People refitting a small bathroom want a washbasin with storage that leaves the floor free to mop. We need a wall-hung vanity unit: a cabinet with drawers, a basin on top and a mixer tap. One person must be able to use it with wet hands. Nothing on its front may catch clothing, and steam, splashes and household cleaners must not spoil it. People will lean on its edge.

It hangs on masonry, or on studs at 400 or 600 mm. The waste socket in the wall takes a 32 mm tube, on the unit's centre line, about 610 mm above the floor. Water comes from two G3/8 wall valves. A plumber must be able to replace the tap and the waste with standard ones: an EN 817 mixer in a 35 mm tap hole, and a G1 1/4 waste.

We make bathroom furniture and fittings, with metal, plastics, wood, plating and lacquering shops. Outside suppliers offer glass, stone, ceramics, lighting, hardware, seals and plumbing parts.

| Target | Value |
|---|---|
| Volume | 5,000 a year |
| Width | 850 mm at most |
| Depth from wall, drawers shut | 530 mm at most |
| Basin rim above floor | 850 mm |
| Free height underneath | at least 300 mm |
| Wall to shut drawers, for pipes | at least 100 mm |
| Drawer opening | at least 250 mm |
| Contents of each drawer | 15 kg |
| Load anywhere on the top, front corners included | 1,200 N, no lasting damage |
| Push on the tap's handle | 100 N |
| Water pressure | 1 to 5 bar, 8 bar at times |
| Tap flow at 3 bar | 6 L/min at most |
| Overflow | keeps up with the open tap to 5 bar |
| Tap outlet above rim | at least 70 mm |
| Mass | 40 kg at most |
| Works cost | EUR 230 at most |

**Design reasoning**

**The waste pipe divides the cabinet**

With the rim at 850 mm and 300 mm free below, I have 550 mm of height. The wall socket sits 240 mm under the rim, so basin, waste and trap fill the middle of the upper half whatever I do. A dummy front over one drawer would waste the space on both sides of the trap. I choose two drawers: a plain lower one, and an upper one with a notch in its back that passes round the waste. The notch is 104 mm clear and costs about 8% of the upper drawer's floor. The underside comes 495 mm below the rim.

I make the top 756 mm wide and the cabinet 746. Filling the 850 mm would bring the unit to about 39 kg and leave no gap to clean or seal. Using the full 530 mm of depth would lengthen the lever on the wall fixings, so the closed unit stands 477 mm off the wall.

**Boards and drawers**

The boards are melamine-faced plywood, 15 mm in the carcass and 12 mm in the drawer boxes. Lacquered MDF would look as good, but it needs spraying and swells where the lacquer is chipped. The cost aim settles it: faced board is cut, bored and banded with 0.5 mm ABS tape, and is then finished. I cut each taped edge 0.5 mm under size.

The carcass is two side panels and six identical rails, 716 x 66 mm: two at the front, two flat along the underside, two at the rear. A full back and bottom would add about 0.007 m³ of board, or 4.5 kg, and bring the unit to its mass limit. They would also shut off the pipes. One rail for all six places means one router program for 30,000 pieces a year. Cams and glued dowels join them, with the cam seats facing inward or down, and every hole in the side panels is blind.

The drawers run on bought 300 mm ball-bearing slides rated 25 kg a pair. Contents of 15 kg and a drawer of about 3 kg make 18. With 350 mm slides, and drawer sides that run 32 mm past them as here, the lower drawer would end 77 mm from the wall, and the pipes need 100.

Bar handles would fit within the depth but catch clothing. Instead, each front has a 9 mm bevel behind its top edge. With the 3 mm gap and the rail's 1 mm set-back, that gives the fingertips 13 mm at the edge. The floors are 6 mm plywood in 5 mm grooves.

**Getting 1,200 N into the wall**

The worst case is someone's weight on a front corner. I centre it 36 mm in from the top's front edge. It then stands 429 mm from the wall and almost straight in front of one side panel, so one hanger takes nearly all of it. Down, with half the own weight and empty drawers: 1,200 + 172 = 1,370 N. Outward, with about 340 mm between the hook and the cabinet's lower rear edge: (1,200 x 429 + 172 x 230) / 340 = 1,630 N.

Bought adjustable hangers, six screws each, take this straight out of the side panels. Their hooks are 342 mm from the middle, where no stud stands. Separate wall plates would therefore need blocking in every stud wall. One long steel bracket can reach the studs instead. On centred studs at 400 mm the hook overhangs its screws by 140 mm. A flat 4 mm strip 116 mm high would see 228,000 Nmm / 264 mm³ = 860 MPa. Pressed into a hat 19 mm deep, the same 4 mm S355 has about 1,600 mm³ through its slots and sees 143 MPa, against a yield of 355.

Low down, the panels press on the wall through a 4 mm plywood batten. Two screws through the batten stop anyone lifting the cabinet off.

**Top and water**

A laminate worktop with a separate bowl has a wet joint over a board edge. I buy a one-piece vitreous china top of 14 kg, with basin and overflow, and bed it on silicone; its overhang hides the scatter of firing. The upper front does stand 12 mm beyond it.

The tap has one lever, which a wet hand or wrist can work. I buy the 25 mm ceramic cartridge, the aerator, the hoses, the seals and the fasteners, and make the rest. The body is gravity-cast brass with sand cores for the waterway, then milled, polished and chromed. Soldering up a tube spout would put a joint under pressure and show it. The lever is die-cast zinc, also chromed. The ring nut, cover cap, base ring and lever plug are turned brass. The outlet ends 84 mm above the rim and 78 mm in front of the bowl's rear edge.

One M8 stud clamps the tap. I put it 8.5 mm behind the column's axis, 27.5 mm from the front edge on which the column would tip. A 100 N push down on the lever's tip then pulls it with 100 x 92 / 27.5 = 330 N. A push up and back is worse: with the lever lifted to its stop, the tip is 210 mm from the column's rear edge, and that edge is only 10.5 mm from the stud. At the worst angle the stud is pulled with 100 x 210 / 10.5 = 2,000 N. A 33.5 mm pilot centres the base in the 35 mm hole, so it can shift 0.75 mm where the flat seal laps the glaze by 2.5.

The waste is a bought G1 1/4 click type, with a bottle trap and a sliding wall tube. The overflow ring is moulded ABS, chromed.

**Building and hanging it**

The boards are banded first. Slides, hangers and cam bolts go on the flat side panels; rails join one side, the other side closes them, and the batten is glued on. Drawers are built round their fronts. The tap is built and pressure-tested on the bench, then clamped with the waste into the loose top. On site the bracket goes up, and the empty carcass is lifted 18 mm, hooked in, levelled and locked. The top and trap follow, the hoses are connected, and the drawers go in last.

**Check against the brief**

Width is 756 mm, depth 477, free height 355 with the rim at 850: met. The lower drawer stops 127 mm from the wall and the upper one 154: met, though only 108 mm remains in front of the lower rear rail. The tube meets the wall 613 mm above the floor, which suits the socket. Both drawers open 300 mm: met. The 35 mm tap hole, the 44.5 mm drain hole and the hoses' G3/8 nuts fit standard parts: met.

Drawer load: the slides' rating covers it. The upper floor is weakened by its notch, and I estimate 3 to 6.5 mm of sag under 15 kg, with 17 mm of room below. To be tested.

Load on the top: in the middle, each hanger takes about 770 N of its rated 1,180; the china, the front rail and the wall screws are to be tested there. At a front corner one hanger takes 1,370 N, 16% over its rating, and full drawers add about 150 N to each hanger. I count that as missed: the hangers must give way to ones rated for at least 1,370 + 150 = 1,520 N, or 155 kg, each, on a cabinet this deep and low, where the outward pull is larger still, and be tested at that corner with full drawers. They may cost more and need other windows in the bracket. The bracket's plain bending is moderate, but I estimate local peaks near 350 MPa at its slots and window corners, close to yield. On studs 35 mm off centre the overhang grows to 177 mm and the peaks to 350 x 177 / 140 = 440 MPa, past yield. So the bracket needs thicker steel or a deeper hat before release. It and the wall screws also need the test.

The push on the handle puts up to 2,000 N on the stud, and is to be tested with the whole tap. Pressure to 8 bar and EN 817 are to be tested. Flow is 5 L/min at 3 bar by the aerator's rating: met. The outlet's 84 mm is met.

Overflow: at 5 bar the tap gives 5 x √(5/3) = 6.5 L/min. With a 1.5 mm wall the ring would narrow to 18 mm and, with the bowl brim-full, pass 0.6 x 254 mm² x 0.69 m/s = 6.3 L/min, which covers 3 bar but narrowly misses 5. I make the wall 1 mm, so the ring narrows only to 19 mm, and its 284 mm² pass about 7 L/min by this sum. That leaves under a tenth to spare on an assumed factor of 0.6, and leaves out the 28 x 8 mm duct behind the ring. So it isn't shown to keep up: the duct is to be worked out, and the overflow is to be tested with the tap fully open at 5 bar.

Mass: 14 kg of china, 13 of board, 3 of bracket and 5 of tap, slides and fittings make about 35 kg: met. Works cost is not costed, and has to be added up against the EUR 230 before I release the design; the faced board, the open frame, the single rail and the stock cartridge serve it.

Other trade-offs remain. The gap above the upper front is 41 mm against 30 at the lower one, so it shows more rail than I like. Drips off the top land on the upper front's taped edge, and the drawer sides' rear ends, the upper backs' ends at the notch, the floors' rear and notch edges and the wall batten's edges are bare plywood. Resistance to steam, splashes and cleaners therefore stays open: the bare edges must be sealed, and the taped edges and finishes tested with water and household cleaners. The slides accept 12.7 to 13.2 mm a side, so the drawer boards must measure 11.8 to 12.3 mm. The bracket meets studs only where they stand within about 35 mm of centred; other stud walls need blocking. That falls short of the brief, since the waste socket fixes the centre line, so I ask the buyer: is blocking acceptable there? The aerator holds by two and a half turns of thread.

The model that follows still has the 120 kg hangers and the 4 mm bracket in its 19 mm deep hat. I won't release it until both are changed.

design.py (build123d, millimetres) builds the pieces and their assembly, and ends with product, the parts list, where each made piece names the folder of its shop programs. Its other words: bodies: what moves as one, the first standing still; joins: how the copies of a body hold; joints: a tree, each at 0 in the pose drawn; holds_by: the pair that keeps a setting, or hand, or load; stops: copies that meet at the end of a range; order: each copy with the way it comes from, and how far; show: about six seconds of the product at work; stands: false if it is held, hung or bolted down; mounted: what a wall, door or bench holds; carries: the load of its use; yearly: how many are made in a year; spec: the ratings, loads, sizes and flows of such a product. Part 1 of 2:

FILE: design.py
"""Wall-hung vanity with two drawers, a ceramic top and a single-lever mixer.
x runs from the cabinet's front edge to the wall, y across (left is +), z up from the cabinet's underside."""
import math

from build123d import *


# Cabinet, of melamine-faced plywood
WIDTH, DEPTH, HEIGHT, BOARD = 746, 455, 477, 15
BAND = 0.5  # ABS edge band; sizes are as banded, and the boards are cut smaller by it
INNER = WIDTH - 2 * BOARD
BATTEN_L, BATTEN_H, BATTEN_T = 730, 115, 4  # it laps the panels' rear edges, which press on the wall through it
LOCK_Y, LOCK_Z, LOCK_HOLE = (-300, -200, 200, 300), 98, 8.5  # two wall screws in it keep the cabinet from being lifted off; their plugs pass the holes
WALL = DEPTH + BATTEN_T  # top, wall bracket and batten meet the wall here
RAIL_W, MIDDLE_RAIL_Z, SET_BACK = 66, 217, 1
RAILS = [  # x and z of each rail's middle, and the way that its cams face
    (SET_BACK + BOARD / 2, HEIGHT - RAIL_W / 2, (1, 0, 0)),  # under the top
    (SET_BACK + BOARD / 2, MIDDLE_RAIL_Z, (1, 0, 0)),  # behind the gap between the fronts
    (RAIL_W / 2, BOARD / 2, (0, 0, -1)),  # front stretcher; the underside is open behind it
    (DEPTH - RAIL_W / 2, BOARD / 2, (0, 0, -1)),  # rear stretcher
    (DEPTH - BOARD / 2, BOARD + RAIL_W / 2, (-1, 0, 0)),  # lower rear rail
    (DEPTH - BOARD / 2, HEIGHT - RAIL_W / 2, (-1, 0, 0)),  # upper rear rail
]

# Fittings: 15 mm cams with slim bolts, which take a 7 mm bore
DOWEL_D, DOWEL_L, DOWEL_OFF = 6, 30, 22  # a dowel each side of a joint's middle
DOWEL_EDGE_DEEP, DOWEL_FACE = 24, 2 / 3  # holes in an edge, and in a face as a share of the board
CAM_D, CAM_IN, CAM_FLOOR, CAM_PITCH = 15, 34, 2.5, 32  # seat of a 15 mm cam for a 34 mm connector bolt
BOLT_BORE, BOLT_PILOT, BOLT_DEEP = 7, 5, 12
PILOT, CLEAR, SINK = 2.5, 4, 7.4  # holes for the drawers' 3.5 mm screws; the slides' 4 mm screws take the same pilot
SCREW_L, BRACKET_PILOT, PANEL_PILOT_DEEP, BOX_PILOT_DEEP = 30, 3, 12.5, 9.5

# Slides: three-rail ball-bearing slide, 35 x 300 x 12.7; its side play takes up a space of 12.7 to 13.2
SLIDE_L, SLIDE_SPACE, SLIDE_T, SLIDE_Z = 300, 13, 1, 68
OUTER_H, MIDDLE_H, INNER_H, BALL_D, BALL_Z = 35, 27, 19, 3.8, 8.2
MIDDLE_TRAVEL, INNER_TRAVEL, CATCH_X, PEG_X = 120, 180, 10.5, 215
OUTER_HOLES, INNER_HOLES, SLIDE_HOLE = (37, 165, 261), (33, 235, 267), 4.5
SLIDE_SCREW_D, SLIDE_SCREW_HEAD, CABINET_SCREW_L, DRAWER_SCREW_L = 4, (7, 1.9), 13, 10  # heads under 2 mm pass the middle rail

# Drawers: x from the back of the front, z from its lower edge
FRONT_W, FRONT_H, FRONT_GAP, BEVEL = 744, 203, 3, 9
LEVELS = (0, 233)  # lower and upper drawer
OPEN = ((120, 180), (14, 136))  # how far the middle and the inner rail of each stand out
BOX_T, BOX_Z, BOX_H = 12, 25, 90
BOX_OUT = INNER / 2 - SLIDE_SPACE
BOX_IN = BOX_OUT - BOX_T
BACK_X, TAIL = (315, 288), 8  # each back's inner face, and how far the sides run on behind it
FLOOR_T, FLOOR_Z, GROOVE_DEEP, GROOVE_W, FLOOR_PLAY = 6, 34, 5, 6.4, 0.5
GROOVE_Z = FLOOR_Z + FLOOR_T / 2
GROOVE_L = 2 * (BOX_IN + GROOVE_DEEP) + GROOVE_W
FLOOR_W, FLOOR_FRONT = 2 * (BOX_IN + GROOVE_DEEP - FLOOR_PLAY), FLOOR_PLAY - GROOVE_DEEP
WALL_Z = FLOOR_Z + FLOOR_T  # backs and notch walls stand on the floor
WALL_H = BOX_Z + BOX_H - WALL_Z
CAM_Z = (SLIDE_Z - CAM_PITCH / 2, SLIDE_Z + CAM_PITCH / 2)
NOTCH_X, NOTCH_W, NOTCH_R = 175, 104, 6
CHEEK_L, CHEEK_Y = BACK_X[1] - NOTCH_X, (NOTCH_W + BOX_T) / 2
SHORT_BACK_L = BOX_IN - NOTCH_W / 2
JOINT_Z = (WALL_Z + WALL_H / 2 - DOWEL_OFF, WALL_Z + WALL_H / 2 + DOWEL_OFF)  # screws and dowels in the walls' ends
LOWER_SCREW_Y, UPPER_SCREW_Y, CHEEK_SCREW_X = (-270, -90, 90, 270), (110, 270), NOTCH_X + 40  # screws up through the floors

# Hanging: a hat-section bracket is screwed to the wall first, and two hangers hook into its windows
# Each end takes 8 mm screws on 24 mm washers, above and below the hook's line: one pair into a stud, or two pairs into plugs at the outer slots
BRACKET_L, BRACKET_T, BRACKET_R, BRACKET_H, BRACKET_Z = 710, 4, 8, 116, 352
CROWN_H, CROWN_RISE, CROWN_SLOPE = 24, 15, 45
WALL_SLOTS, WALL_PITCH, WALL_SLOT, WALL_HOLE, WALL_HOLE_Y, WALL_HOLE_Z = 5, 40, 24, 8.5, 330, 45  # the outermost slots, from the bracket's middle
WINDOW_W, WINDOW_H, WINDOW_R, WINDOW_Z = 14, 31, 3, 3  # the hook rests on its sill, WINDOW_Z above the bracket's middle
HANGER_T, HOOK_OFF, HOOK_T, HOOK_THROAT = 2, 16, 6, 16
HOOK_Y, HOOK_Z = INNER / 2 - HOOK_OFF, BRACKET_Z + WINDOW_Z - HOOK_THROAT
HANGER_HOLES, HANGER_HOLE = [(x, z) for x in (28, 60, 92) for z in (-20, -52)], 4.5  # from the wall and from the hook

# Ceramic top
TOP_W, TOP_FRONT, TOP_T, TOP_CORNER, TOP_EDGE = 756, -6, 18, 6, 4
DECK = HEIGHT + TOP_T
LIP_H, LIP_FROM, LIP_TO = 4, 428, 450  # upstand along the wall
BOWL_FRONT, BOWL_BACK, BOWL_W, BOWL_DEEP, BOWL_LEAN, BOWL_BLEND, BOWL_RIM = 66, 344, 444, 105, 12, 12, 5
BOWL_WALL, BOWL_FALL = 9, 2500  # the floor's radius from front to back
DRAIN_X, DRAIN_HOLE, DRAIN_SEAT, DRAIN_BOSS, DRAIN_LOW = 228, 44.5, 62, 76, 344  # for a G1 1/4 waste
DRAIN_Z = DECK - BOWL_DEEP - 4
CHANNEL_W, CHANNEL_T, CHANNEL_WALL, CHANNEL_Z = 28, 8, 6, 364  # overflow channel
CHAMBER_D, CHAMBER_H = 60, 14  # the channel ends in a chamber all round the waste, whichever way its slots face
TAP_X, TAP_HOLE = 389, 35
OVERFLOW_Z, OVERFLOW_HOLE, RING_D, RING_H, RING_WALL, RING_L = DECK - 24, 22, 28, 2.5, 1, 7  # the thin wall leaves a 19 mm bore

# Stock 25 mm mixer cartridge
CERAMIC_CARTRIDGE_D = 25  # diameter
CERAMIC_CARTRIDGE_SHOULDER = 21  # height of the shoulder that the ring nut holds down
CERAMIC_CARTRIDGE_COLLAR = 20  # diameter of the collar, inside the ring nut
CERAMIC_CARTRIDGE_TOP = 28  # height of the collar
CERAMIC_CARTRIDGE_H = 42  # height of the lever post's top
CERAMIC_CARTRIDGE_POST = 8  # lever post, square
CERAMIC_CARTRIDGE_PORT = 4.5  # water ports
CERAMIC_CARTRIDGE_PX = 8.0  # locating pins, each side of the middle
CERAMIC_CARTRIDGE_PY = 4.6  # locating pins, behind the middle
CERAMIC_CARTRIDGE_PIN = 3  # pin diameter
CERAMIC_CARTRIDGE_LONG = 3  # pin length

# Stock M20 x 1 male aerator, with a 3 mm washer
AERATOR_B = 20  # sleeve diameter
AERATOR_AF = 18  # spanner flats
AERATOR_H = 8.5  # height below the spout's end
AERATOR_N = 4.5  # threaded length above the spout's end
AERATOR_NECK = 20  # outer diameter of the threaded end
AERATOR_RELIEF = 18.5  # outer diameter just above the spout's end
AERATOR_INS = 16  # insert diameter
AERATOR_SEAT = 3.5  # height of the washer's underside
AERATOR_MOUTH = 17.8  # bore above the insert
AERATOR_WASHER = 3  # thickness of the washer

# Mixer: z from the deck, on the column's axis
BASE_D, BASE_H, BASE_CHAMFER, BASE_BORE = 43, 6, 1, 30.4
PILOT_D, PILOT_H = 33.5, 5  # the pilot centres it in the fired tap hole, as an EN 817 shank does
BASE_SEAL_D, BASE_SEAL_BORE, BASE_SEAL_T, SEAL_SEAT_D = 40, 34, 2, 41.4  # the seat's inner flank keeps the flat seal
SPIGOT_D, SPIGOT_H, SPIGOT_CHAMFER, GLAND_D, GLAND_W, GLAND_Z = 33.9, 5, 0.3, 32.4, 1.4, 8.2  # a 32 x 1 O-ring seals it in the column
BODY_D, BODY_TOP, SOCKET_D, SOCKET_H = 38, 113, 34, 5.5
HOLLOW_D, HOLLOW_TOP = 31, 59
SPOUT_W, SPOUT_T, SPOUT_L, SPOUT_DROP, SPOUT_BEND, SPOUT_CORNER, SPOUT_NOSE, SPOUT_CHIN = 37.6, 17, 145, 3.3, 30, 6, 1.5, 28
GALLERY_R, GALLERY_Z, GALLERY_W, GALLERY_H = 13.5, 81, 5, 8  # cored: it leads the mixed water round the inlets to the spout
SUMP_W, SUMP_L, SUMP_H = 11, 14, 7  # the gallery's pocket under the outlet port; its sand takes the core's inner print
WATERWAY = [(-12.5, GALLERY_Z, 3, 3), (-17, 84, 6, 7), (-24, 94, 9, 7), (-34, 100.5, 11, 6.5),  # x, z, half width, half height
            (-48, 103, 12, 5), (-95, 101, 12, 4.5), (-111, 102.7, 10, 2.4), (-126, 101.9, 6, 2.4)]  # cored
KNEE = [(90, 23, 26, 16.5), (108, 42, 30, 18.5)]  # z, reach, width and inner radius of a crescent that is cored out where the spout leaves the column
KNEE_CORNER, KNEE_TIP_R, KNEE_R = 8, 2, 1.5  # its front corners, its tips and its edges
AERATOR_X, AERATOR_Z, OUTLET_D = -123, 92.5, AERATOR_INS - 3
MOUTH_Z, WASHER_Z = AERATOR_Z + 1, AERATOR_Z + AERATOR_SEAT + AERATOR_WASHER - 0.5  # the seat squeezes the washer by 0.5
RELIEF_D, RELIEF_W = 20.4, 2.5  # the aerator's thread ends in a relief under its washer's seat, which takes the tap's lead
CARTRIDGE_Z, CARTRIDGE_BORE, POST, LIFT, SWING = 90, CERAMIC_CARTRIDGE_D + 0.3, CERAMIC_CARTRIDGE_POST, 25, 50
SHOULDER_Z, PIVOT_Z, POST_TOP = (CARTRIDGE_Z + z for z in (CERAMIC_CARTRIDGE_SHOULDER, CERAMIC_CARTRIDGE_TOP - 5, CERAMIC_CARTRIDGE_H))
PORT_D, PORT_R, PIN_HOLE, PIN_DEEP = CERAMIC_CARTRIDGE_PORT, CERAMIC_CARTRIDGE_D / 4, 3.2, 3.5
PINS = [(CERAMIC_CARTRIDGE_PY, side * CERAMIC_CARTRIDGE_PX) for side in (-1, 1)]
PORTS = [(PORT_R * math.cos(math.radians(a)), PORT_R * math.sin(math.radians(a))) for a in (0, 120, 240)]  # mixed, hot, cold
NUT_D, NUT_PITCH, NUT_Z, NUT_THREAD, NUT_H, NUT_FLATS, NUT_BORE, NUT_CHAMFER = 30, 1, 106.5, 9.5, 13.5, 24, 20.6, 0.6  # M30 x 1, for a 24 mm spanner
THREAD_Z, RUNOUT_Z = 104.5, 102.5
LEAD_IN, LEAD_ANGLE = 0.35, 60  # of the bores that O-rings enter
CAP_R, CAP_H, CAP_THREAD, CAP_ROOM, CAP_MOUTH = 18, 10, 4.5, 7.5, 23  # part of a ball about the lever's pivot; it reaches over the nut
CAP_SLOT_W, CAP_SLOT_DEEP = 3, 1.5  # a flat key turns the cap by this slot, which the lever's hub covers
HOSES, HOSE_D, HOSE_THREAD, HOSE_SEAT, HOSE_SEAT_H = [(-4, y) for y in (-7.25, 7.25)], 11, 10, 10.5, 3  # M10 x 1 hose ends
FERRULE_D, FERRULE_END, HOSE_L, HOSE_SPLAY, VALVE_THREAD = 13, 24, 380, 60, 16.662  # G3/8 nuts for the wall valves, which pass the tap hole one at a time
STUD_X, STUD_D, STUD_CORE, STUD_L, STUD_IN, TAPPED, DRILLED = 8.5, 8, 6.8, 110, 10, 12, 15  # behind the axis, where it holds against a push on lever or spout
CLAMP_D, CLAMP_T, CLAMP_HOLE, CLAMP_GAP_R, CLAMP_TIP_R, CLAMP_TONGUE, PAD_T = 46, 4, 8.5, 6, 1.5, 0, 2
LEVER_TOP, LEVER_L, LEVER_TIP_W, LEVER_CORNER, LEVER_T, LEVER_EDGE, LEVER_ROOT = 143, 111, 35, 4, 3, 1, 0.8
KEEL_R, KEEL_H, KEEL_L = 50, 3.9, 108  # the blade's underside swells toward the hub
HUB_Z, HUB_D, HUB_BORE, DRAFT = 117, 40, 36.6, 1
BOSS_Z, BOSS_W, BOSS_FRONT, BOSS_BACK, RIB_Z, RIB_W = 121.5, 13, -10, 4.5, 123.5, 12
POCKET_X, POCKET, POCKET_TOP = -12.2, (4, 7.5), 138.5  # it cores out the rib
POST_HOLE, POST_PILOT, CHIP_ROOM, CORE_X, CORE = 8.1, 8.2, 2, -3, (5.5, 7)
SET_Z, SET_D, SET_L, SET_TIP = 127.5, 5, 6, 3.8
PLUG_D, PLUG_H, PLUG_EDGE, PLUG_SEAT, PLUG_NECK, PLUG_GAP = 7.6, 1, 0.7, 8, 6.4, 1  # a fingernail goes into the gap under its head
PLUG_HOLE, PLUG_DEEP, PLUG_STEM, PLUG_L, PLUG_GROOVE_D, PLUG_GROOVE_W, PLUG_RING_Z = 5.8, 4.5, 5.6, 3.4, 4.2, 1.4, -1.7  # a 4 x 1 O-ring holds the plug
SQUEEZE = 0.3  # of flat rubber
CLAMP_Z = SQUEEZE - TOP_T - PAD_T - CLAMP_T
PLUG_X = 0.9 - HUB_D / 2  # the spot face that the plug sits on

UP, DOWN = (Align.CENTER, Align.CENTER, Align.MIN), (Align.CENTER, Align.CENTER, Align.MAX)
HANDS = (1, -1)  # left, right
SHUT = Pos(0, 0, PIVOT_Z) * Rot(0, -LIFT / 2, 0)  # the cartridge's post leans forward by half its travel when the tap is shut


def tan(degrees):
    return math.tan(math.radians(degrees))


def facing(origin, normal, x_dir=None):
    """The place whose z axis is normal."""
    return Plane(origin, x_dir or ((0, 1, 0) if abs(normal[0]) > 0.5 else (1, 0, 0)), normal).location


def handed(part, hand):
    return part if hand > 0 else mirror(part, Plane.XZ)


def turned(*outline):
    """A solid of revolution about z, from (radius, z) corners."""
    with BuildPart() as solid:
        with BuildSketch(Plane.XZ):
            Polygon(*outline, align=None)
        revolve(axis=Axis.Z)
    return solid.part


def ring(outer, bore, low, high):
    return turned((bore / 2, low), (outer / 2, low), (outer / 2, high), (bore / 2, high))


# Boards: each has its bored face on z = 0 and lies below it
PANEL_BOLTS = [(x, z) for x, z, _ in RAILS]
PANEL_DOWELS = [(x + off * abs(way[2]), z + off * abs(way[0])) for x, z, way in RAILS for off in (-DOWEL_OFF, DOWEL_OFF)]
PANEL_SLIDE = [(x, level + SLIDE_Z) for level in LEVELS for x in OUTER_HOLES]
PANEL_BRACKET = [(WALL - x, HOOK_Z + z) for x, z in HANGER_HOLES]


def make_side_panel(hand):
    with BuildPart() as panel:
        with Locations((BAND, BAND)):  # the top edge is sealed by the ceramic's bed of silicone
            Box(DEPTH - 2 * BAND, HEIGHT - BAND, BOARD, align=(Align.MIN, Align.MIN, Align.MAX))
        with Locations(*PANEL_BOLTS):
            Hole(BOLT_PILOT / 2, BOLT_DEEP)
        with Locations(*PANEL_DOWELS):
            Hole(DOWEL_D / 2, DOWEL_FACE * BOARD)
        with Locations(*PANEL_SLIDE):
            Hole(PILOT / 2, PANEL_PILOT_DEEP)
        with Locations(*PANEL_BRACKET):
            Hole(BRACKET_PILOT / 2, PANEL_PILOT_DEEP)
    return handed(panel.part, hand)


RAIL_CAMS = [(end * (INNER / 2 - CAM_IN), 0) for end in HANDS]
RAIL_BOLTS = [facing((end * INNER / 2, 0, -BOARD / 2), (end, 0, 0)) for end in HANDS]
RAIL_DOWELS = [place * Pos(off, 0) for place in RAIL_BOLTS for off in (-DOWEL_OFF, DOWEL_OFF)]


def make_rail():
    with BuildPart() as rail:
        Box(INNER, RAIL_W - 2 * BAND, BOARD, align=DOWN)
        with Locations(*RAIL_CAMS):
            Hole(CAM_D / 2, BOARD - CAM_FLOOR)
        with Locations(*RAIL_BOLTS):
            Hole(BOLT_BORE / 2, CAM_IN)
        with Locations(*RAIL_DOWELS):
            Hole(DOWEL_D / 2, DOWEL_EDGE_DEEP)
    return rail.part


FRONT_BOLTS = [(hand * (BOX_IN + BOX_T / 2), z) for hand in HANDS for z in CAM_Z]


def front_slab(inset):
    with BuildPart() as slab:
        with Locations((0, inset)):
            Box(FRONT_W - 2 * inset, FRONT_H - 2 * inset, BOARD, align=(Align.CENTER, Align.MIN, Align.MAX))
        chamfer(slab.edges().filter_by(Axis.X).group_by(Axis.Y)[-1].sort_by(Axis.Z)[-1], BEVEL - (BAND - inset) * tan(22.5))  # finger pull
    return slab.part


def make_drawer_front():
    with BuildPart() as front:
        add(front_slab(BAND))
        with BuildSketch():
            with Locations((0, GROOVE_Z)):
                SlotOverall(GROOVE_L, GROOVE_W)
        extrude(amount=-GROOVE_DEEP, mode=Mode.SUBTRACT)
        with Locations(*FRONT_BOLTS):
            Hole(BOLT_PILOT / 2, BOLT_DEEP)
    return front.part


SIDE_L = [x + BOX_T + TAIL for x in BACK_X]
SIDE_CAMS = [(CAM_IN, z) for z in CAM_Z]
SIDE_BOLTS = [facing((0, z, -BOX_T / 2), (-1, 0, 0)) for z in CAM_Z]
SIDE_SLIDE = [(FRONT_GAP + x, SLIDE_Z) for x in INNER_HOLES]
SIDE_SCREWS = [[(x + BOX_T / 2, z) for z in JOINT_Z] for x in BACK_X]


def make_drawer_side(level, hand):
    with BuildPart() as side:
        with Locations((0, BOX_Z + BAND)):
            Box(SIDE_L[level], BOX_H - 2 * BAND, BOX_T, align=(Align.MIN, Align.MIN, Align.MAX))
        with Locations((0, GROOVE_Z, -BOX_T)):
            Box(SIDE_L[level], GROOVE_W, GROOVE_DEEP, align=(Align.MIN, Align.CENTER, Align.MIN), mode=Mode.SUBTRACT)
        with Locations(*SIDE_CAMS):
            Hole(CAM_D / 2, BOX_T - CAM_FLOOR)
        with Locations(*SIDE_BOLTS):
            Hole(BOLT_BORE / 2, CAM_IN)
        with Locations(*SIDE_SLIDE):
            Hole(PILOT / 2, BOX_PILOT_DEEP)
        with Locations(*SIDE_SCREWS[level]):
            CounterSinkHole(CLEAR / 2, SINK / 2, counter_sink_angle=90)
    return handed(side.part, -hand)


FLOOR_L = [x + BOX_T - FLOOR_FRONT for x in BACK_X]
FLOOR_SCREWS = [[(BACK_X[0] + BOX_T / 2, y) for y in LOWER_SCREW_Y],
                [(BACK_X[1] + BOX_T / 2, hand * y) for hand in HANDS for y in UPPER_SCREW_Y] + [(CHEEK_SCREW_X, hand * CHEEK_Y) for hand in HANDS]]


def make_drawer_floor(level):
    """Lies with its underside, which is countersunk, on z = 0."""
    with BuildPart() as floor:
        with BuildSketch():
            with Locations((FLOOR_FRONT, 0)):
                Rectangle(FLOOR_L[level], FLOOR_W, align=(Align.MIN, Align.CENTER))
            if level:
                with Locations((NOTCH_X + BOX_T, 0)):
                    RectangleRounded(FLOOR_L[level], NOTCH_W, NOTCH_R, align=(Align.MIN, Align.CENTER), mode=Mode.SUBTRACT)
        extrude(amount=-FLOOR_T)
        with Locations(*FLOOR_SCREWS[level]):
            CounterSinkHole(CLEAR / 2, SINK / 2, counter_sink_angle=90)
    return floor.part


def end_holes(x, way):
    return [facing((x, z, -BOX_T / 2), (way, 0, 0)) for z in JOINT_Z]


def foot_holes(xs):
    return [facing((x, WALL_Z, -BOX_T / 2), (0, -1, 0)) for x in xs]


END_PILOT_DEEP, FOOT_PILOT_DEEP = SCREW_L - BOX_T + 2, SCREW_L - FLOOR_T + 2
LOWER_BACK_ENDS, LOWER_BACK_FEET = end_holes(BOX_IN, 1) + end_holes(-BOX_IN, -1), foot_holes(LOWER_SCREW_Y)
UPPER_BACK_ENDS, UPPER_BACK_FEET, UPPER_BACK_BOLT = end_holes(BOX_IN, 1), foot_holes(UPPER_SCREW_Y), (CHEEK_Y, CAM_Z[1])
CHEEK_DOWELS, CHEEK_CAM = [(NOTCH_X + BOX_T / 2, z) for z in JOINT_Z], (BACK_X[1] - CAM_IN, CAM_Z[1])
CHEEK_BOLT, CHEEK_FEET = facing((BACK_X[1], CAM_Z[1], -BOX_T / 2), (1, 0, 0)), foot_holes([CHEEK_SCREW_X])
CROSS_DOWELS = end_holes(NOTCH_W / 2, 1) + end_holes(-NOTCH_W / 2, -1)

def make_lower_back():
    with BuildPart() as back:
        with Locations((0, WALL_Z)):
            Box(2 * BOX_IN, WALL_H - BAND, BOX_T, align=(Align.CENTER, Align.MIN, Align.MAX))
        with Locations(*LOWER_BACK_ENDS):
            Hole(PILOT / 2, END_PILOT_DEEP)
        with Locations(*LOWER_BACK_FEET):
            Hole(PILOT / 2, FOOT_PILOT_DEEP)
    return back.part

def make_upper_back():
    with BuildPart() as back:
        with Locations((NOTCH_W / 2, WALL_Z)):
            Box(SHORT_BACK_L, WALL_H - BAND, BOX_T, align=(Align.MIN, Align.MIN, Align.MAX))
        with Locations(UPPER_BACK_BOLT):
            Hole(BOLT_PILOT / 2)
        with Locations(*UPPER_BACK_ENDS):
            Hole(PILOT / 2, END_PILOT_DEEP)
        with Locations(*UPPER_BACK_FEET):
            Hole(PILOT / 2, FOOT_PILOT_DEEP)
    return back.part


def make_notch_cheek(hand):
    with BuildPart() as cheek:
        with Locations((NOTCH_X + BAND, WALL_Z)):
            Box(CHEEK_L - BAND, WALL_H - BAND, BOX_T, align=(Align.MIN, Align.MIN, Align.MAX))
        with Locations(*CHEEK_DOWELS):
            Hole(DOWEL_D / 2, DOWEL_FACE * BOX_T)
        with Locations(CHEEK_CAM):
            Hole(CAM_D / 2, BOX_T - CAM_FLOOR)
        with Locations(CHEEK_BOLT):
            Hole(BOLT_BORE / 2, CAM_IN)
        with Locations(*CHEEK_FEET):
            Hole(PILOT / 2, FOOT_PILOT_DEEP)
    return handed(cheek.part, hand)


def make_notch_wall():
    with BuildPart() as wall:
        with Locations((0, WALL_Z)):
            Box(NOTCH_W, WALL_H - BAND, BOX_T, align=(Align.CENTER, Align.MIN, Align.MAX))
        with Locations(*CROSS_DOWELS):
            Hole(DOWEL_D / 2, DOWEL_EDGE_DEEP)
    return wall.part


LOCK_HOLES = [(y, LOCK_Z) for y in LOCK_Y]


def make_wall_batten():
    with BuildPart() as batten:
        Box(BATTEN_L, BATTEN_H, BATTEN_T, align=(Align.CENTER, Align.MIN, Align.MAX))
        with Locations(*LOCK_HOLES):
            Hole(LOCK_HOLE / 2)
    return batten.part


# Edge bands: tape from the roll, glued on with PUR and trimmed flush
def make_band(length, board):
    with BuildPart() as band:
        Box(length, BAND, board, align=(Align.MIN, Align.CENTER, Align.MAX))
    return band.part


def make_bent_band(length, high, board, *inside):
    """Round the edges of a board of that finished size; inside is the bare board's corner, length and height."""
    with BuildPart() as band:
        Box(length, high, board, align=(Align.MIN, Align.MIN, Align.MAX))
        with Locations(inside[0]):
            Box(*inside[1:], board, align=(Align.MIN, Align.MIN, Align.MAX), mode=Mode.SUBTRACT)
    return band.part


def make_front_band():
    """All round a drawer front, and over its finger bevel."""
    with BuildPart() as band:
        add(front_slab(0))
        add(front_slab(BAND), mode=Mode.SUBTRACT)
    return band.part


def bracket_section(high):
    crown, run, corner = CROWN_H / 2, CROWN_RISE / tan(CROWN_SLOPE), BRACKET_T / 2 * tan(CROWN_SLOPE / 2)
    half = [(crown - corner, CROWN_RISE), (crown + run - corner, 0), (high / 2, 0), (high / 2, BRACKET_T), (crown + run + corner, BRACKET_T), (crown + corner, CROWN_RISE + BRACKET_T)]
    with BuildSketch(Plane.YZ) as hat:
        Polygon(*half, *[(-y, z) for y, z in half[::-1]], align=None)
        for corners, radius in (((half[0], half[4]), BRACKET_R), ((half[1], half[5]), BRACKET_R + BRACKET_T)):  # the bends' insides, then their outsides
            fillet([hat.vertices().sort_by_distance((hand * y, z, 0))[0] for y, z in corners for hand in HANDS], radius)
    return hat.sketch


WALL_HOLES = [(hand * (WALL_HOLE_Y - k * WALL_PITCH), z) for hand in HANDS for k in range(WALL_SLOTS) for z in (-WALL_HOLE_Z, WALL_HOLE_Z)]


def make_wall_bracket():
    """It runs along x with its back on z = 0; y is up from its middle."""
    with BuildPart() as bracket:
        extrude(bracket_section(BRACKET_H), BRACKET_L / 2, both=True)
        with BuildSketch():
            with Locations(*WALL_HOLES):
                SlotOverall(WALL_SLOT, WALL_HOLE)
            with Locations(*[(hand * HOOK_Y, WINDOW_Z) for hand in HANDS]):
                RectangleRounded(WINDOW_W, WINDOW_H, WINDOW_R, align=(Align.CENTER, Align.MIN))
        extrude(amount=CROWN_RISE + BRACKET_T, mode=Mode.SUBTRACT)
    return bracket.part


# Ceramic top, bought from a pottery
def back_wall(z):
    return BOWL_BACK - (DECK - z) * tan(BOWL_LEAN)


def bowl(grow):
    """The basin's room, or with grow its outside."""
    radius = (BOWL_W ** 2 / 4 + BOWL_DEEP ** 2) / (2 * BOWL_DEEP)
    low, high = DECK - BOWL_DEEP - 2 * BOWL_WALL, DECK + 30
    axis = Axis((DRAIN_X, 0, DECK - BOWL_DEEP + BOWL_FALL), (0, 1, 0))
    with BuildSketch(Plane.YZ.offset(DRAIN_X)) as section:
        with Locations((0, DECK - BOWL_DEEP + radius)):
            Circle(radius + grow)
        Rectangle(WIDTH, 2 * (high + 20), mode=Mode.INTERSECT)
    with BuildPart() as room:
        revolve(section.sketch.rotate(axis, -6), axis, 12)
        with BuildSketch(Plane.XZ):
            Polygon(*[(back_wall(z) + grow, z) for z in (low, high)], *[(BOWL_FRONT + BOWL_BACK - back_wall(z) - grow, z) for z in (high, low)], align=None)
        extrude(amount=WIDTH / 2, both=True, mode=Mode.INTERSECT)
        fillet([e for e in room.edges() if e.bounding_box().min.Z < DECK], BOWL_BLEND + grow)
    return room.part


OVERFLOW = facing((back_wall(OVERFLOW_Z), 0, OVERFLOW_Z), (-1, 0, tan(BOWL_LEAN)))


def make_top():
    with BuildPart() as top:
        with BuildSketch(Plane.XZ):
            with BuildLine():
                Polyline((LIP_TO, DECK + LIP_H), (WALL, DECK + LIP_H), (WALL, HEIGHT), (TOP_FRONT, HEIGHT), (TOP_FRONT, DECK), (LIP_FROM, DECK))
                Spline((LIP_FROM, DECK), (LIP_TO, DECK + LIP_H), tangents=((1, 0), (1, 0)))
            make_face()
        extrude(amount=TOP_W / 2, both=True)
        fillet(top.edges().filter_by(Axis.Z), TOP_CORNER)
        upper = [face for face in top.faces() if face.center().Z > DECK - 1]
        fillet(Shell(upper).edges().filter_by(lambda e: sum(e in face.edges() for face in upper) == 1), TOP_EDGE)
        add(split(bowl(BOWL_WALL), Plane.XY.offset(HEIGHT), Keep.BOTTOM, mode=Mode.PRIVATE))
        with BuildSketch(Plane.XZ):  # the overflow's duct, down the back of the bowl and under it
            out, low = 2 * CHANNEL_T + CHANNEL_WALL, CHANNEL_Z - CHANNEL_WALL
            Polygon((DRAIN_X, low), (back_wall(low) + out, low), (back_wall(HEIGHT) + out, HEIGHT), (DRAIN_X, HEIGHT), align=None)
        extrude(amount=CHANNEL_W / 2 + CHANNEL_WALL, both=True)
        with Locations((DRAIN_X, 0, DRAIN_LOW)):
            Cylinder(DRAIN_BOSS / 2, DRAIN_Z - DRAIN_LOW + 4, align=UP)
        add(bowl(0), mode=Mode.SUBTRACT)
        fillet(top.faces().filter_by(Plane.XY).sort_by_distance((0, 0, DECK))[0].inner_wires()[0].edges(), BOWL_RIM)
        with BuildSketch(Plane.XZ):
            high, roof = OVERFLOW_Z + OVERFLOW_HOLE / 2, CHANNEL_Z + CHANNEL_T
            Polygon((DRAIN_X, CHANNEL_Z), *[(back_wall(z) + 2 * CHANNEL_T, z) for z in (CHANNEL_Z, high)], *[(back_wall(z) + CHANNEL_T, z) for z in (high, roof)], (DRAIN_X, roof), align=None)
        extrude(amount=CHANNEL_W / 2, both=True, mode=Mode.SUBTRACT)
        with Locations(OVERFLOW):
            Hole(OVERFLOW_HOLE / 2, CHANNEL_T + 2)
        with Locations((DRAIN_X, 0, DRAIN_Z)):
            Hole(DRAIN_HOLE / 2, DRAIN_Z - DRAIN_LOW)
            Cylinder(DRAIN_SEAT / 2, 20, align=UP, mode=Mode.SUBTRACT)
        with Locations((DRAIN_X, 0, CHANNEL_Z + CHANNEL_T / 2)):
            Cylinder(CHAMBER_D / 2, CHAMBER_H, mode=Mode.SUBTRACT)
        with Locations((TAP_X, 0, DECK)):
            Hole(TAP_HOLE / 2, TOP_T)
    return top.part


def make_overflow_ring():
    neck = OVERFLOW_HOLE / 2 - 0.3  # room for silicone, since fired holes scatter
    with BuildPart() as trim:
        with BuildSketch(Plane.XZ):
            with BuildLine():
                bore = neck - RING_WALL
                Polyline((RING_D / 2, 0), (neck, 0), (neck - 0.2, -RING_L), (bore - 0.2, -RING_L), (bore, 0))
                ThreePointArc((bore, 0), ((bore + RING_D / 2) / 2, RING_H), (RING_D / 2, 0))
            make_face()
        revolve(axis=Axis.Z)
    return trim.part


# Mixer
def spout_top(x):
    return BODY_TOP + min(0, x + BODY_D / 2) * tan(SPOUT_DROP)


def mixer_outside(top=BODY_TOP + 5, bottom=BASE_H):
    """Column and spout, before the upper face is cut."""
    x = -SPOUT_W / 2 - SPOUT_BEND
    bend = Axis((x, 0, spout_top(x) - (SPOUT_T + SPOUT_BEND) / math.cos(math.radians(SPOUT_DROP))), (0, -1, 0))
    with BuildSketch(Plane.XY.offset(bend.position.Z)) as section:  # half round below, straight above
        Circle(SPOUT_W / 2)
        Rectangle(2 * SPOUT_T, SPOUT_W, align=(Align.MIN, Align.CENTER))
    with BuildPart() as outside:
        revolve(section.sketch, bend, 90 + SPOUT_DROP)
        extrude(section.sketch.rotate(bend, 90 + SPOUT_DROP), SPOUT_L, dir=(-1, 0, -tan(SPOUT_DROP)))
        split(bisect_by=Plane.YZ, keep=Keep.BOTTOM)
        with BuildSketch(Plane.XY.offset(spout_top(-SPOUT_L))) as plan:  # the rounded nose falls back underneath
            with BuildLine():
                corner, half = SPOUT_NOSE - SPOUT_L, BODY_D / 2
                Polyline((corner, half), (BODY_D, half), (BODY_D, -half), (corner, -half))
                ThreePointArc((corner, half), (-SPOUT_L, 0), (corner, -half))
            make_face()
            fillet(plan.vertices().group_by(Axis.X)[0], SPOUT_CORNER)
        extrude(amount=BODY_TOP / 2, dir=(tan(SPOUT_CHIN), 0, -1), both=True, mode=Mode.INTERSECT)
        split(bisect_by=Plane.XY.offset(top), keep=Keep.BOTTOM)
        with Locations((0, 0, bottom)):
            Cylinder(BODY_D / 2, top - bottom, align=UP)
    return outside.part


def knee_room():
    """It widens the waterway round the cartridge's bore, so that the walls there freeze with the others."""
    with BuildPart() as room:
        for z, reach, wide, inner in KNEE:
            with BuildSketch(Plane.XY.offset(z)) as crescent:
                RectangleRounded(reach, wide, KNEE_CORNER, align=(Align.MAX, Align.CENTER))
                Circle(inner, mode=Mode.SUBTRACT)
                fillet(crescent.vertices().group_by(Axis.X)[-1], KNEE_TIP_R)
        loft(ruled=True)
        fillet(room.edges().group_by(Axis.Z)[0] + room.edges().group_by(Axis.Z)[-1], KNEE_R)
    return room.part


def waterway():
    with BuildPart() as way:
        for x, z, wide, high in WATERWAY:
            with BuildSketch(Plane.YZ.offset(x)):
                with Locations((0, z)):
                    Ellipse(wide, high)
        loft(ruled=True)
        add(knee_room())
        with BuildSketch(Plane.XZ):
            with Locations((GALLERY_R, GALLERY_Z)):
                SlotOverall(GALLERY_H, GALLERY_W, rotation=90)
        revolve(axis=Axis.Z)
        with BuildSketch(Plane.XY.offset(GALLERY_Z)):  # a pocket under the cartridge's outlet
            with Locations((PORT_R + (SUMP_L - SUMP_W) / 2, 0)):
                SlotOverall(SUMP_L, SUMP_W)
        extrude(amount=SUMP_H / 2, both=True)
    return way.part


def make_mixer_body():
    with BuildPart() as body:
        add(mixer_outside())
        with BuildSketch(Plane.XZ):
            Polygon(*[(x, spout_top(x)) for x in (-2 * SPOUT_L, -BODY_D / 2, BODY_D)], (BODY_D, LEVER_TOP), (-2 * SPOUT_L, LEVER_TOP), align=None)
        extrude(amount=BODY_D, both=True, mode=Mode.SUBTRACT)
        add(waterway(), mode=Mode.SUBTRACT)
        with Locations((0, 0, BODY_TOP)):  # the cartridge's bore and the nut's thread
            Hole(CARTRIDGE_BORE / 2, BODY_TOP - CARTRIDGE_Z)
            Hole((NUT_D - NUT_PITCH) / 2, BODY_TOP - RUNOUT_Z)
            Hole(NUT_D / 2, BODY_TOP - THREAD_Z)
        with Locations(*[(x, y, CARTRIDGE_Z) for x, y in PINS]):
            Hole(PIN_HOLE / 2, PIN_DEEP)
        with Locations((*PORTS[0], CARTRIDGE_Z)):
            Cylinder(PORT_D / 2, CARTRIDGE_Z - GALLERY_Z, align=DOWN, mode=Mode.SUBTRACT)
        with Locations(*[(x, y, CARTRIDGE_Z) for x, y in PORTS[1:]]):
            Hole(PORT_D / 2, CARTRIDGE_Z - HOLLOW_TOP - DRILLED)
        with Locations(facing((0, 0, BASE_H), (0, 0, -1))):  # hoses and stud run up inside the column
            Hole(HOLLOW_D / 2, HOLLOW_TOP - BASE_H)
            CounterSinkHole(SOCKET_D / 2, SOCKET_D / 2 + LEAD_IN, SOCKET_H, LEAD_ANGLE)
        with Locations(*[facing((x, y, HOLLOW_TOP), (0, 0, -1)) for x, y in HOSES]):
            CounterSinkHole(HOSE_SEAT / 2, HOSE_SEAT / 2 + LEAD_IN, HOSE_SEAT_H, LEAD_ANGLE)
            Hole(HOSE_THREAD / 2, TAPPED)
            Hole((HOSE_THREAD - 1) / 2, DRILLED)
        with Locations(facing((STUD_X, 0, HOLLOW_TOP), (0, 0, -1))):
            Hole(STUD_D / 2, TAPPED)
            Hole(STUD_CORE / 2, DRILLED)
        with Locations((AERATOR_X, 0, WASHER_Z)):
            Cylinder(AERATOR_NECK / 2, SPOUT_T, align=DOWN, mode=Mode.SUBTRACT)
            Cylinder(RELIEF_D / 2, RELIEF_W, align=DOWN, mode=Mode.SUBTRACT)
            Cylinder(OUTLET_D / 2, WATERWAY[-1][1] - WASHER_Z, align=UP, mode=Mode.SUBTRACT)
        with Locations((AERATOR_X, 0, MOUTH_Z)):  # the thread starts where the round underside has brass all round it
            Cylinder(RELIEF_D / 2, SPOUT_T, align=DOWN, mode=Mode.SUBTRACT)
    return body.part


def make_base_ring():
    with BuildPart() as base:
        Cylinder(BASE_D / 2, BASE_H, align=UP)
        chamfer(base.edges().sort_by(Axis.Z)[-1], BASE_CHAMFER)
        Cylinder(SPIGOT_D / 2, BASE_H + SPIGOT_H, align=UP)
        Cylinder(PILOT_D / 2, PILOT_H, align=DOWN)
        chamfer([base.edges().filter_by(GeomType.CIRCLE).sort_by(Axis.Z)[k] for k in (0, -1)], SPIGOT_CHAMFER)
        Hole(BASE_BORE / 2)
        add(ring(SEAL_SEAT_D, BASE_SEAL_BORE, 0, BASE_SEAL_T - SQUEEZE), mode=Mode.SUBTRACT)
        add(ring(BASE_D, GLAND_D, GLAND_Z - GLAND_W / 2, GLAND_Z + GLAND_W / 2), mode=Mode.SUBTRACT)
    return base.part


def make_ring_nut():
    """Its threaded skirt goes down round the cartridge."""
    with BuildPart() as nut:
        Cylinder(NUT_D / 2, NUT_THREAD, align=UP)
        chamfer(nut.edges().filter_by(GeomType.CIRCLE), NUT_CHAMFER)
        with BuildSketch():
            RegularPolygon(NUT_FLATS / 2, 6, major_radius=False)
        extrude(amount=NUT_H)
        with Locations(facing((0, 0, 0), (0, 0, -1))):
            CounterBoreHole(NUT_BORE / 2, CARTRIDGE_BORE / 2, SHOULDER_Z - NUT_Z)
    return nut.part


def make_cover_cap():
    with BuildPart() as cap:
        Sphere(CAP_R)
        Cylinder(CAP_R + 1, CAP_H, align=UP, mode=Mode.INTERSECT)
        Hole(CAP_MOUTH / 2)
        Cylinder((NUT_D - NUT_PITCH) / 2, CAP_ROOM, align=UP, mode=Mode.SUBTRACT)
        Cylinder(NUT_D / 2, CAP_THREAD, align=UP, mode=Mode.SUBTRACT)
        with Locations((0, 0, CAP_H)):
            Box(CAP_SLOT_W, 2 * CAP_R, CAP_SLOT_DEEP, align=DOWN, mode=Mode.SUBTRACT)
    return cap.part

def lever_casting():
    under = LEVER_TOP - LEVER_T
    with BuildPart() as keel:
        with BuildSketch(Plane.YZ):
            with Locations((0, under - KEEL_H + KEEL_R)):
                Circle(KEEL_R)
        extrude(amount=LEVER_L, dir=(-KEEL_L, 0, KEEL_H))
        split(bisect_by=Plane.XY.offset(under), keep=Keep.BOTTOM)
    with BuildPart() as hollow:  # it leaves a boss for the post, which a rib ties to the hub's front
        with Locations((0, 0, HUB_Z)):
            Cone(HUB_BORE / 2, HUB_BORE / 2 - (under - HUB_Z) * tan(1.5 * DRAFT), under - HUB_Z, align=UP)
        for z, length, wide in ((BOSS_Z, BOSS_BACK - BOSS_FRONT, BOSS_W), (RIB_Z, HUB_D, RIB_W)):
            with BuildSketch(Plane.XY.offset(z)):
                with Locations((BOSS_BACK if z == BOSS_Z else 0, 0)):
                    RectangleRounded(length, wide, 3, align=(Align.MAX, Align.CENTER))
            extrude(amount=under - z, taper=-DRAFT, mode=Mode.SUBTRACT)
        fillet(hollow.edges().group_by(Axis.Z)[-1], LEVER_ROOT)
    with BuildPart() as lever:
        with BuildSketch(Plane.XY.offset(under)) as plan:
            with BuildLine():
                lean = math.degrees(math.atan((HUB_D - LEVER_TIP_W) / 2 / LEVER_L))
                back = CenterArc((0, 0), HUB_D / 2, -90 - lean, 180 + 2 * lean)
                Polyline(back @ 1, (-LEVER_L, LEVER_TIP_W / 2), (-LEVER_L, -LEVER_TIP_W / 2), back @ 0)
            make_face()
            fillet(plan.vertices().group_by(Axis.X)[0], LEVER_CORNER)
        extrude(amount=LEVER_T)
        fillet(lever.edges().filter_by(Plane.XY), LEVER_EDGE)
        add(keel.part)
        with Locations((0, 0, HUB_Z)):
            high = under + LEVER_EDGE - HUB_Z
            Cone(HUB_D / 2 - high * tan(DRAFT), HUB_D / 2, high, align=UP)
        add(hollow.part, mode=Mode.SUBTRACT)
        split(bisect_by=Plane(SHUT * Rot(0, -LIFT / 2, 0)).offset(0.5))  # the skirt rises at the back, to clear the body when it is lifted
        for x, (length, wide) in ((CORE_X, CORE), (POCKET_X - POCKET[0] / 2, POCKET)):  # cored lead for the socket, and pocket
            for z, less in ((BOSS_Z, 0), (POCKET_TOP, (POCKET_TOP - BOSS_Z) * tan(1.5 * DRAFT))):
                with BuildSketch(Plane.XY.offset(z)):
                    with Locations((x, 0)):
                        RectangleRounded(length - 2 * less, wide - 2 * less, 1.5 - less)
            loft(ruled=True, mode=Mode.SUBTRACT)
        with Locations(facing((PLUG_X, 0, SET_Z), (-1, 0, 0))):
            Cylinder(PLUG_SEAT / 2, 2, align=UP, mode=Mode.SUBTRACT)
            Hole(PLUG_HOLE / 2, PLUG_DEEP)
    return lever.part


def make_lever():
    with BuildPart() as lever:
        add(lever_casting())
        with Locations(SHUT):  # the socket leans with the post: drilled, then broached square
            r, seat = POST_PILOT / 2, POST_TOP - PIVOT_Z
            add(turned((0, 0), (r, 0), (r, seat + CHIP_ROOM), (0, seat + CHIP_ROOM + r / tan(59))), mode=Mode.SUBTRACT)
            Box(POST_HOLE, POST_HOLE, seat, align=UP, mode=Mode.SUBTRACT)
        with Locations(facing((PLUG_X, 0, SET_Z), (-1, 0, 0))):
            Hole(SET_D / 2, -PLUG_X - POST / 2)
    return lever.part


def make_lever_plug():
    with BuildPart() as plug:
        with Locations((0, 0, PLUG_GAP)):
            Cylinder(PLUG_D / 2, PLUG_H, align=UP)
        fillet(plug.edges().sort_by(Axis.Z)[-1], PLUG_EDGE)
        Cylinder(PLUG_NECK / 2, PLUG_GAP, align=UP)
        Cylinder(PLUG_STEM / 2, PLUG_L, align=DOWN)
        add(ring(PLUG_D, PLUG_GROOVE_D, PLUG_RING_Z - PLUG_GROOVE_W / 2, PLUG_RING_Z + PLUG_GROOVE_W / 2), mode=Mode.SUBTRACT)
    return plug.part


def clamp_outline(gap):
    x, y = HOSES[1]
    with BuildSketch() as horseshoe:
        Circle(CLAMP_D / 2)
        with Locations(*HOSES):
            Circle(gap, mode=Mode.SUBTRACT)
        with Locations((x, 0)):
            Rectangle(CLAMP_D, 2 * (y + gap), align=(Align.MAX, Align.CENTER), mode=Mode.SUBTRACT)
        with Locations((CLAMP_TONGUE, 0)):  # a tongue between the hoses strengthens the stud's eye
            Rectangle(CLAMP_D, 2 * y, align=(Align.MAX, Align.CENTER), mode=Mode.SUBTRACT)
        fillet(horseshoe.vertices().group_by(Axis.X)[0] + horseshoe.vertices().filter_by(lambda v: abs(v.X - CLAMP_TONGUE) < 0.01), CLAMP_TIP_R)
    return horseshoe.sketch


def make_clamp(thickness, gap):
    """The steel horseshoe under the deck, and its rubber pad, which hugs the hoses."""
    with BuildPart() as clamp:
        extrude(clamp_outline(gap), thickness)
        with Locations((STUD_X, 0)):
            Hole(CLAMP_HOLE / 2)
    return clamp.part


# Bought units
def channel(height, web, lip, start, end):
    """A slide rail along x, with its web's back at z = web and its flanges' edges at z = lip."""
    way = math.copysign(1, lip - web)
    with BuildPart() as rail:
        with BuildSketch(Plane.YZ.offset(start)) as section:
            with Locations((0, (web + lip) / 2)):
                Rectangle(height, abs(lip - web))
            fillet(section.vertices().group_by(Axis.Y)[0 if way > 0 else -1], 1.5 * SLIDE_T)
            with Locations((0, (web + lip) / 2 + way * SLIDE_T)):
                Rectangle(height - 2 * SLIDE_T, abs(lip - web), mode=Mode.SUBTRACT)
        extrude(amount=end - start)
    return rail.part


def balls(outer, inner, start, end, play=0.0):
    """The two rows of balls between two rails, drawn as bars."""
    with BuildPart() as rows:
        with BuildSketch(Plane.YZ.offset(start)):
            with Locations(*[(side * (outer + inner - 2 * SLIDE_T) / 4, BALL_Z) for side in HANDS]):
                Circle(BALL_D / 2 + play)
        extrude(amount=end - start)
    return rows.part


def make_cabinet_rail():
    with BuildPart() as rail:
        add(channel(OUTER_H, 0, 10.5, 0, SLIDE_L))
        add(balls(OUTER_H, MIDDLE_H, 0, SLIDE_L, 0.05), mode=Mode.SUBTRACT)
        with Locations(*[(1.5, side * (OUTER_H / 2 - 1.5), BALL_Z) for side in HANDS]):
            Box(3, 3, BALL_D)  # the tracks' ends are bent in and stop the balls
        with Locations((SLIDE_L - 1.5, 0)):
            Box(3, 16, SLIDE_SPACE - 0.3, align=UP)  # rear stop
        with Locations(*[(x, 0) for x in OUTER_HOLES]):
            Hole(SLIDE_HOLE / 2)
    return rail.part


def make_middle_rail():
    with BuildPart() as rail:
        add(channel(MIDDLE_H, 4.2, 11.4, 3, SLIDE_L - 3))
        with Locations((SLIDE_L / 2, 0, 4.2)):  # stiffening bead
            Box(SLIDE_L - 6, 13, 2.2, align=UP)
            Box(SLIDE_L - 6, 11, 1.2, align=UP, mode=Mode.SUBTRACT)
        with BuildSketch():  # windows for the stop tabs and the screwdriver
            with Locations((13, 0)):
                RectangleRounded(5, 19, 1)
            with Locations((31, 0)):
                RectangleRounded(11, 8, 1)
            with Locations((52, 0)):
                SlotOverall(17, 8)
            with Locations((70, 0)):
                Rectangle(1.5, 9)
            with Locations((168, 0), (278, 0)):
                SlotOverall(32, 8)
        extrude(amount=BALL_Z, mode=Mode.SUBTRACT)
        with Locations((CATCH_X, 5.6, 5.2)):
            Box(1.5, 3.6, 6.1, align=(Align.MAX, Align.CENTER, Align.MIN))  # the tab that the release lever catches on
        add(balls(OUTER_H, MIDDLE_H, MIDDLE_TRAVEL + 3, SLIDE_L - 8))
        add(balls(MIDDLE_H, INNER_H, 18, 110))
    return rail.part


def make_drawer_rail():
    with BuildPart() as rail:
        add(channel(INNER_H, SLIDE_SPACE, 6.6, 0, SLIDE_L - 3))
        add(balls(MIDDLE_H, INNER_H, 0, SLIDE_L, 0.05), mode=Mode.SUBTRACT)
        with Locations((1.5, 0, SLIDE_SPACE)):
            Box(3, 12, 8.6, align=DOWN)  # this tab pushes the middle rail shut
        with BuildSketch(Plane.XY.offset(SLIDE_SPACE)):
            with Locations(*[(x, 0) for x in (*INNER_HOLES, 123, PEG_X)]):
                Circle(SLIDE_HOLE / 2)
            with Locations((43, 0), (133, 0)):
                SlotOverall(9, SLIDE_HOLE, rotation=90)
            with Locations((58, 0), (148, 0)):
                SlotOverall(9, SLIDE_HOLE)
        extrude(amount=-SLIDE_T, mode=Mode.SUBTRACT)
    return rail.part


def make_release_lever():
    with BuildPart() as lever:
        with BuildSketch(Plane.XY.offset(SLIDE_SPACE - SLIDE_T)) as outline:
            with Locations((INNER_TRAVEL + CATCH_X, 0)):
                Polygon((-27, -1), (-27, -5), (-12, -7), (32, -7), (32, 2), (18, 2), (0, 7.5), (0, 2), (-13, 2), (-15, -1), align=None)
            fillet(outline.vertices().group_by(Axis.X)[0], 1.5)
        extrude(amount=1.5, dir=(0, 0, -1))
        with Locations((PEG_X, 0, SLIDE_SPACE)):
            Cylinder(SLIDE_HOLE / 2 + 0.02, SLIDE_T, align=DOWN)  # the peg that holds it in the rail
    return lever.part


def make_hanger(hand):
    """x from the wall, y up from the hook's nose. Its screws for height and reach are left undrawn"""
    nose, r = -(BRACKET_T + CROWN_RISE) / 2, (CROWN_RISE - BRACKET_T) / 2 - 0.05
    with BuildPart() as hanger:
        with BuildSketch():
            with Locations((-60, -13)):
                RectangleRounded(82, 98, 6)
            with Locations(*[(-x, z) for x, z in HANGER_HOLES]):
                Circle(HANGER_HOLE / 2, mode=Mode.SUBTRACT)
        extrude(amount=HANGER_T)
        with Locations((-60, 23)):
            Box(80, 22, HOOK_OFF + HOOK_T, align=UP)
        with BuildSketch(Plane.XY.offset(HOOK_OFF)):
            with Locations((nose, r)):
                Circle(r)
            Polygon((nose - r, r), (nose + r, r), (nose + r, 22), (nose - r, 32), (-30, 32), (-30, HOOK_THROAT), (nose - r, HOOK_THROAT), align=None)
        extrude(amount=HOOK_T / 2, both=True)
    return handed(hanger.part, hand)


def make_cam(board):
    """Its mouth faces +x; half a turn draws the bolt's head in along the off-centre track."""
    high = board - CAM_FLOOR
    with BuildPart() as cam:
        Cylinder(CAM_D / 2 - 0.15, high, align=DOWN)
        with Locations((1, 0, -2.5)):
            Cylinder(5, high, align=DOWN, mode=Mode.SUBTRACT)
            Box(CAM_D, 7, high, align=(Align.MIN, Align.CENTER, Align.MAX), mode=Mode.SUBTRACT)
        with BuildSketch(Plane.XZ):
            with Locations((CAM_D / 2, -board / 2)):
                Rectangle(CAM_D - 4, 4.4)
        revolve(axis=Axis.Z, revolution_arc=230, mode=Mode.SUBTRACT)
        with PolarLocations(0, 2, 45, 180):
            Box(7.5, 1.4, 4, mode=Mode.SUBTRACT)
    return cam.part


def make_cam_bolt():
    head = CAM_IN - 3.4
    return turned((0, -11), (2.2, -11), (3, -9), (3, 0), (3.4, 0), (3.4, head - 6), (2, head - 5), (2, head), (3.25, head), (3.25, head + 2.5), (0, head + 2.5))


def make_dowel():
    with BuildPart() as dowel:
        Cylinder(DOWEL_D / 2, DOWEL_L, align=UP)
        chamfer(dowel.edges().filter_by(GeomType.CIRCLE), 1)
    return dowel.part


def make_screw(d, length, head, high=0.0):
    """A cross-recessed screw: a pan head of that height, or countersunk."""
    with BuildPart() as screw:
        shank = [(0, -length), (0.3, -length), (d / 2, d - length)]
        top = [(d / 2, 0), (head / 2, 0), (head / 2, 0.6 * high), (0.35 * head, high), (0, high)] if high else [(d / 2, (d - head) / 2), (head / 2, 0), (0, 0)]
        add(turned(*shank, *top))
        with Locations((0, 0, high)):
            with PolarLocations(0, 2, 0, 180):
                Box(d, 0.9, 3, mode=Mode.SUBTRACT)
    return screw.part


def make_o_ring(bore, cord):
    with BuildPart() as seal:
        Torus((bore + cord) / 2, cord / 2)
    return seal.part


def make_nut():
    with BuildPart() as nut:
        with BuildSketch():
            RegularPolygon(6.5, 6, major_radius=False, rotation=30)
            Circle(STUD_D / 2, mode=Mode.SUBTRACT)
        extrude(amount=6.8)
    return nut.part


def make_set_screw():
    with BuildPart() as screw:
        Cylinder(SET_D / 2, SET_L, align=DOWN)
        chamfer(screw.edges().sort_by(Axis.Z)[0], (SET_D - SET_TIP) / 2)
        with BuildSketch():
            RegularPolygon(1.25, 6, major_radius=False)
        extrude(amount=-2.5, mode=Mode.SUBTRACT)
    return screw.part


def make_ceramic_cartridge_body():
    with BuildPart() as body:
        Cylinder(CERAMIC_CARTRIDGE_D / 2, CERAMIC_CARTRIDGE_SHOULDER, align=(Align.CENTER, Align.CENTER, Align.MIN))
        with BuildSketch(Plane.XY.offset(0.3 * CERAMIC_CARTRIDGE_SHOULDER)):  # the band where the base is clipped to the housing
            Circle(CERAMIC_CARTRIDGE_D / 2)
            Circle(CERAMIC_CARTRIDGE_D / 2 - 0.8, mode=Mode.SUBTRACT)
        extrude(amount=1.2, mode=Mode.SUBTRACT)
        Cylinder(CERAMIC_CARTRIDGE_COLLAR / 2, CERAMIC_CARTRIDGE_TOP, align=(Align.CENTER, Align.CENTER, Align.MIN))
        chamfer(body.edges().group_by(Axis.Z)[-1], 0.6)
        with Locations((0, 0, CERAMIC_CARTRIDGE_TOP)):  # the carrier's seat
            Cylinder(CERAMIC_CARTRIDGE_COLLAR / 2 - 1.8, 18, mode=Mode.SUBTRACT)
        with PolarLocations(0.25 * CERAMIC_CARTRIDGE_D, 3, start_angle=90):
            Cylinder(CERAMIC_CARTRIDGE_PORT / 2, 8, mode=Mode.SUBTRACT)
            Cylinder(CERAMIC_CARTRIDGE_PORT / 2 + 1.5, 4, mode=Mode.SUBTRACT)
        with Locations((-CERAMIC_CARTRIDGE_PX, CERAMIC_CARTRIDGE_PY, 0), (CERAMIC_CARTRIDGE_PX, CERAMIC_CARTRIDGE_PY, 0)):
            Cylinder(CERAMIC_CARTRIDGE_PIN / 2, CERAMIC_CARTRIDGE_LONG, align=(Align.CENTER, Align.CENTER, Align.MAX))
    return body.part


def make_ceramic_cartridge_seals():
    with BuildPart() as seals:
        with BuildSketch(Plane.XY.offset(-0.8)):  # they stand out of the underside, to be pressed on the tap's floor
            with PolarLocations(0.25 * CERAMIC_CARTRIDGE_D, 3, start_angle=90):
                Circle(CERAMIC_CARTRIDGE_PORT / 2 + 1.42)
                Circle(CERAMIC_CARTRIDGE_PORT / 2, mode=Mode.SUBTRACT)
        extrude(amount=2.75)
    return seals.part


def make_ceramic_cartridge_carrier():
    with BuildPart() as carrier:
        with Locations((0, 0, CERAMIC_CARTRIDGE_TOP - 0.3)):
            Cylinder(CERAMIC_CARTRIDGE_COLLAR / 2 - 1.9, 8.6, align=(Align.CENTER, Align.CENTER, Align.MAX))
            Box(CERAMIC_CARTRIDGE_POST + 0.2, 1.25 * CERAMIC_CARTRIDGE_POST + 1, 20, mode=Mode.SUBTRACT)  # the slot in which the post tilts
        with Locations(Location((0, 0, CERAMIC_CARTRIDGE_TOP - 5), (0, 90, 0))):
            Cylinder(1.55, CERAMIC_CARTRIDGE_COLLAR - 6, mode=Mode.SUBTRACT)
    return carrier.part
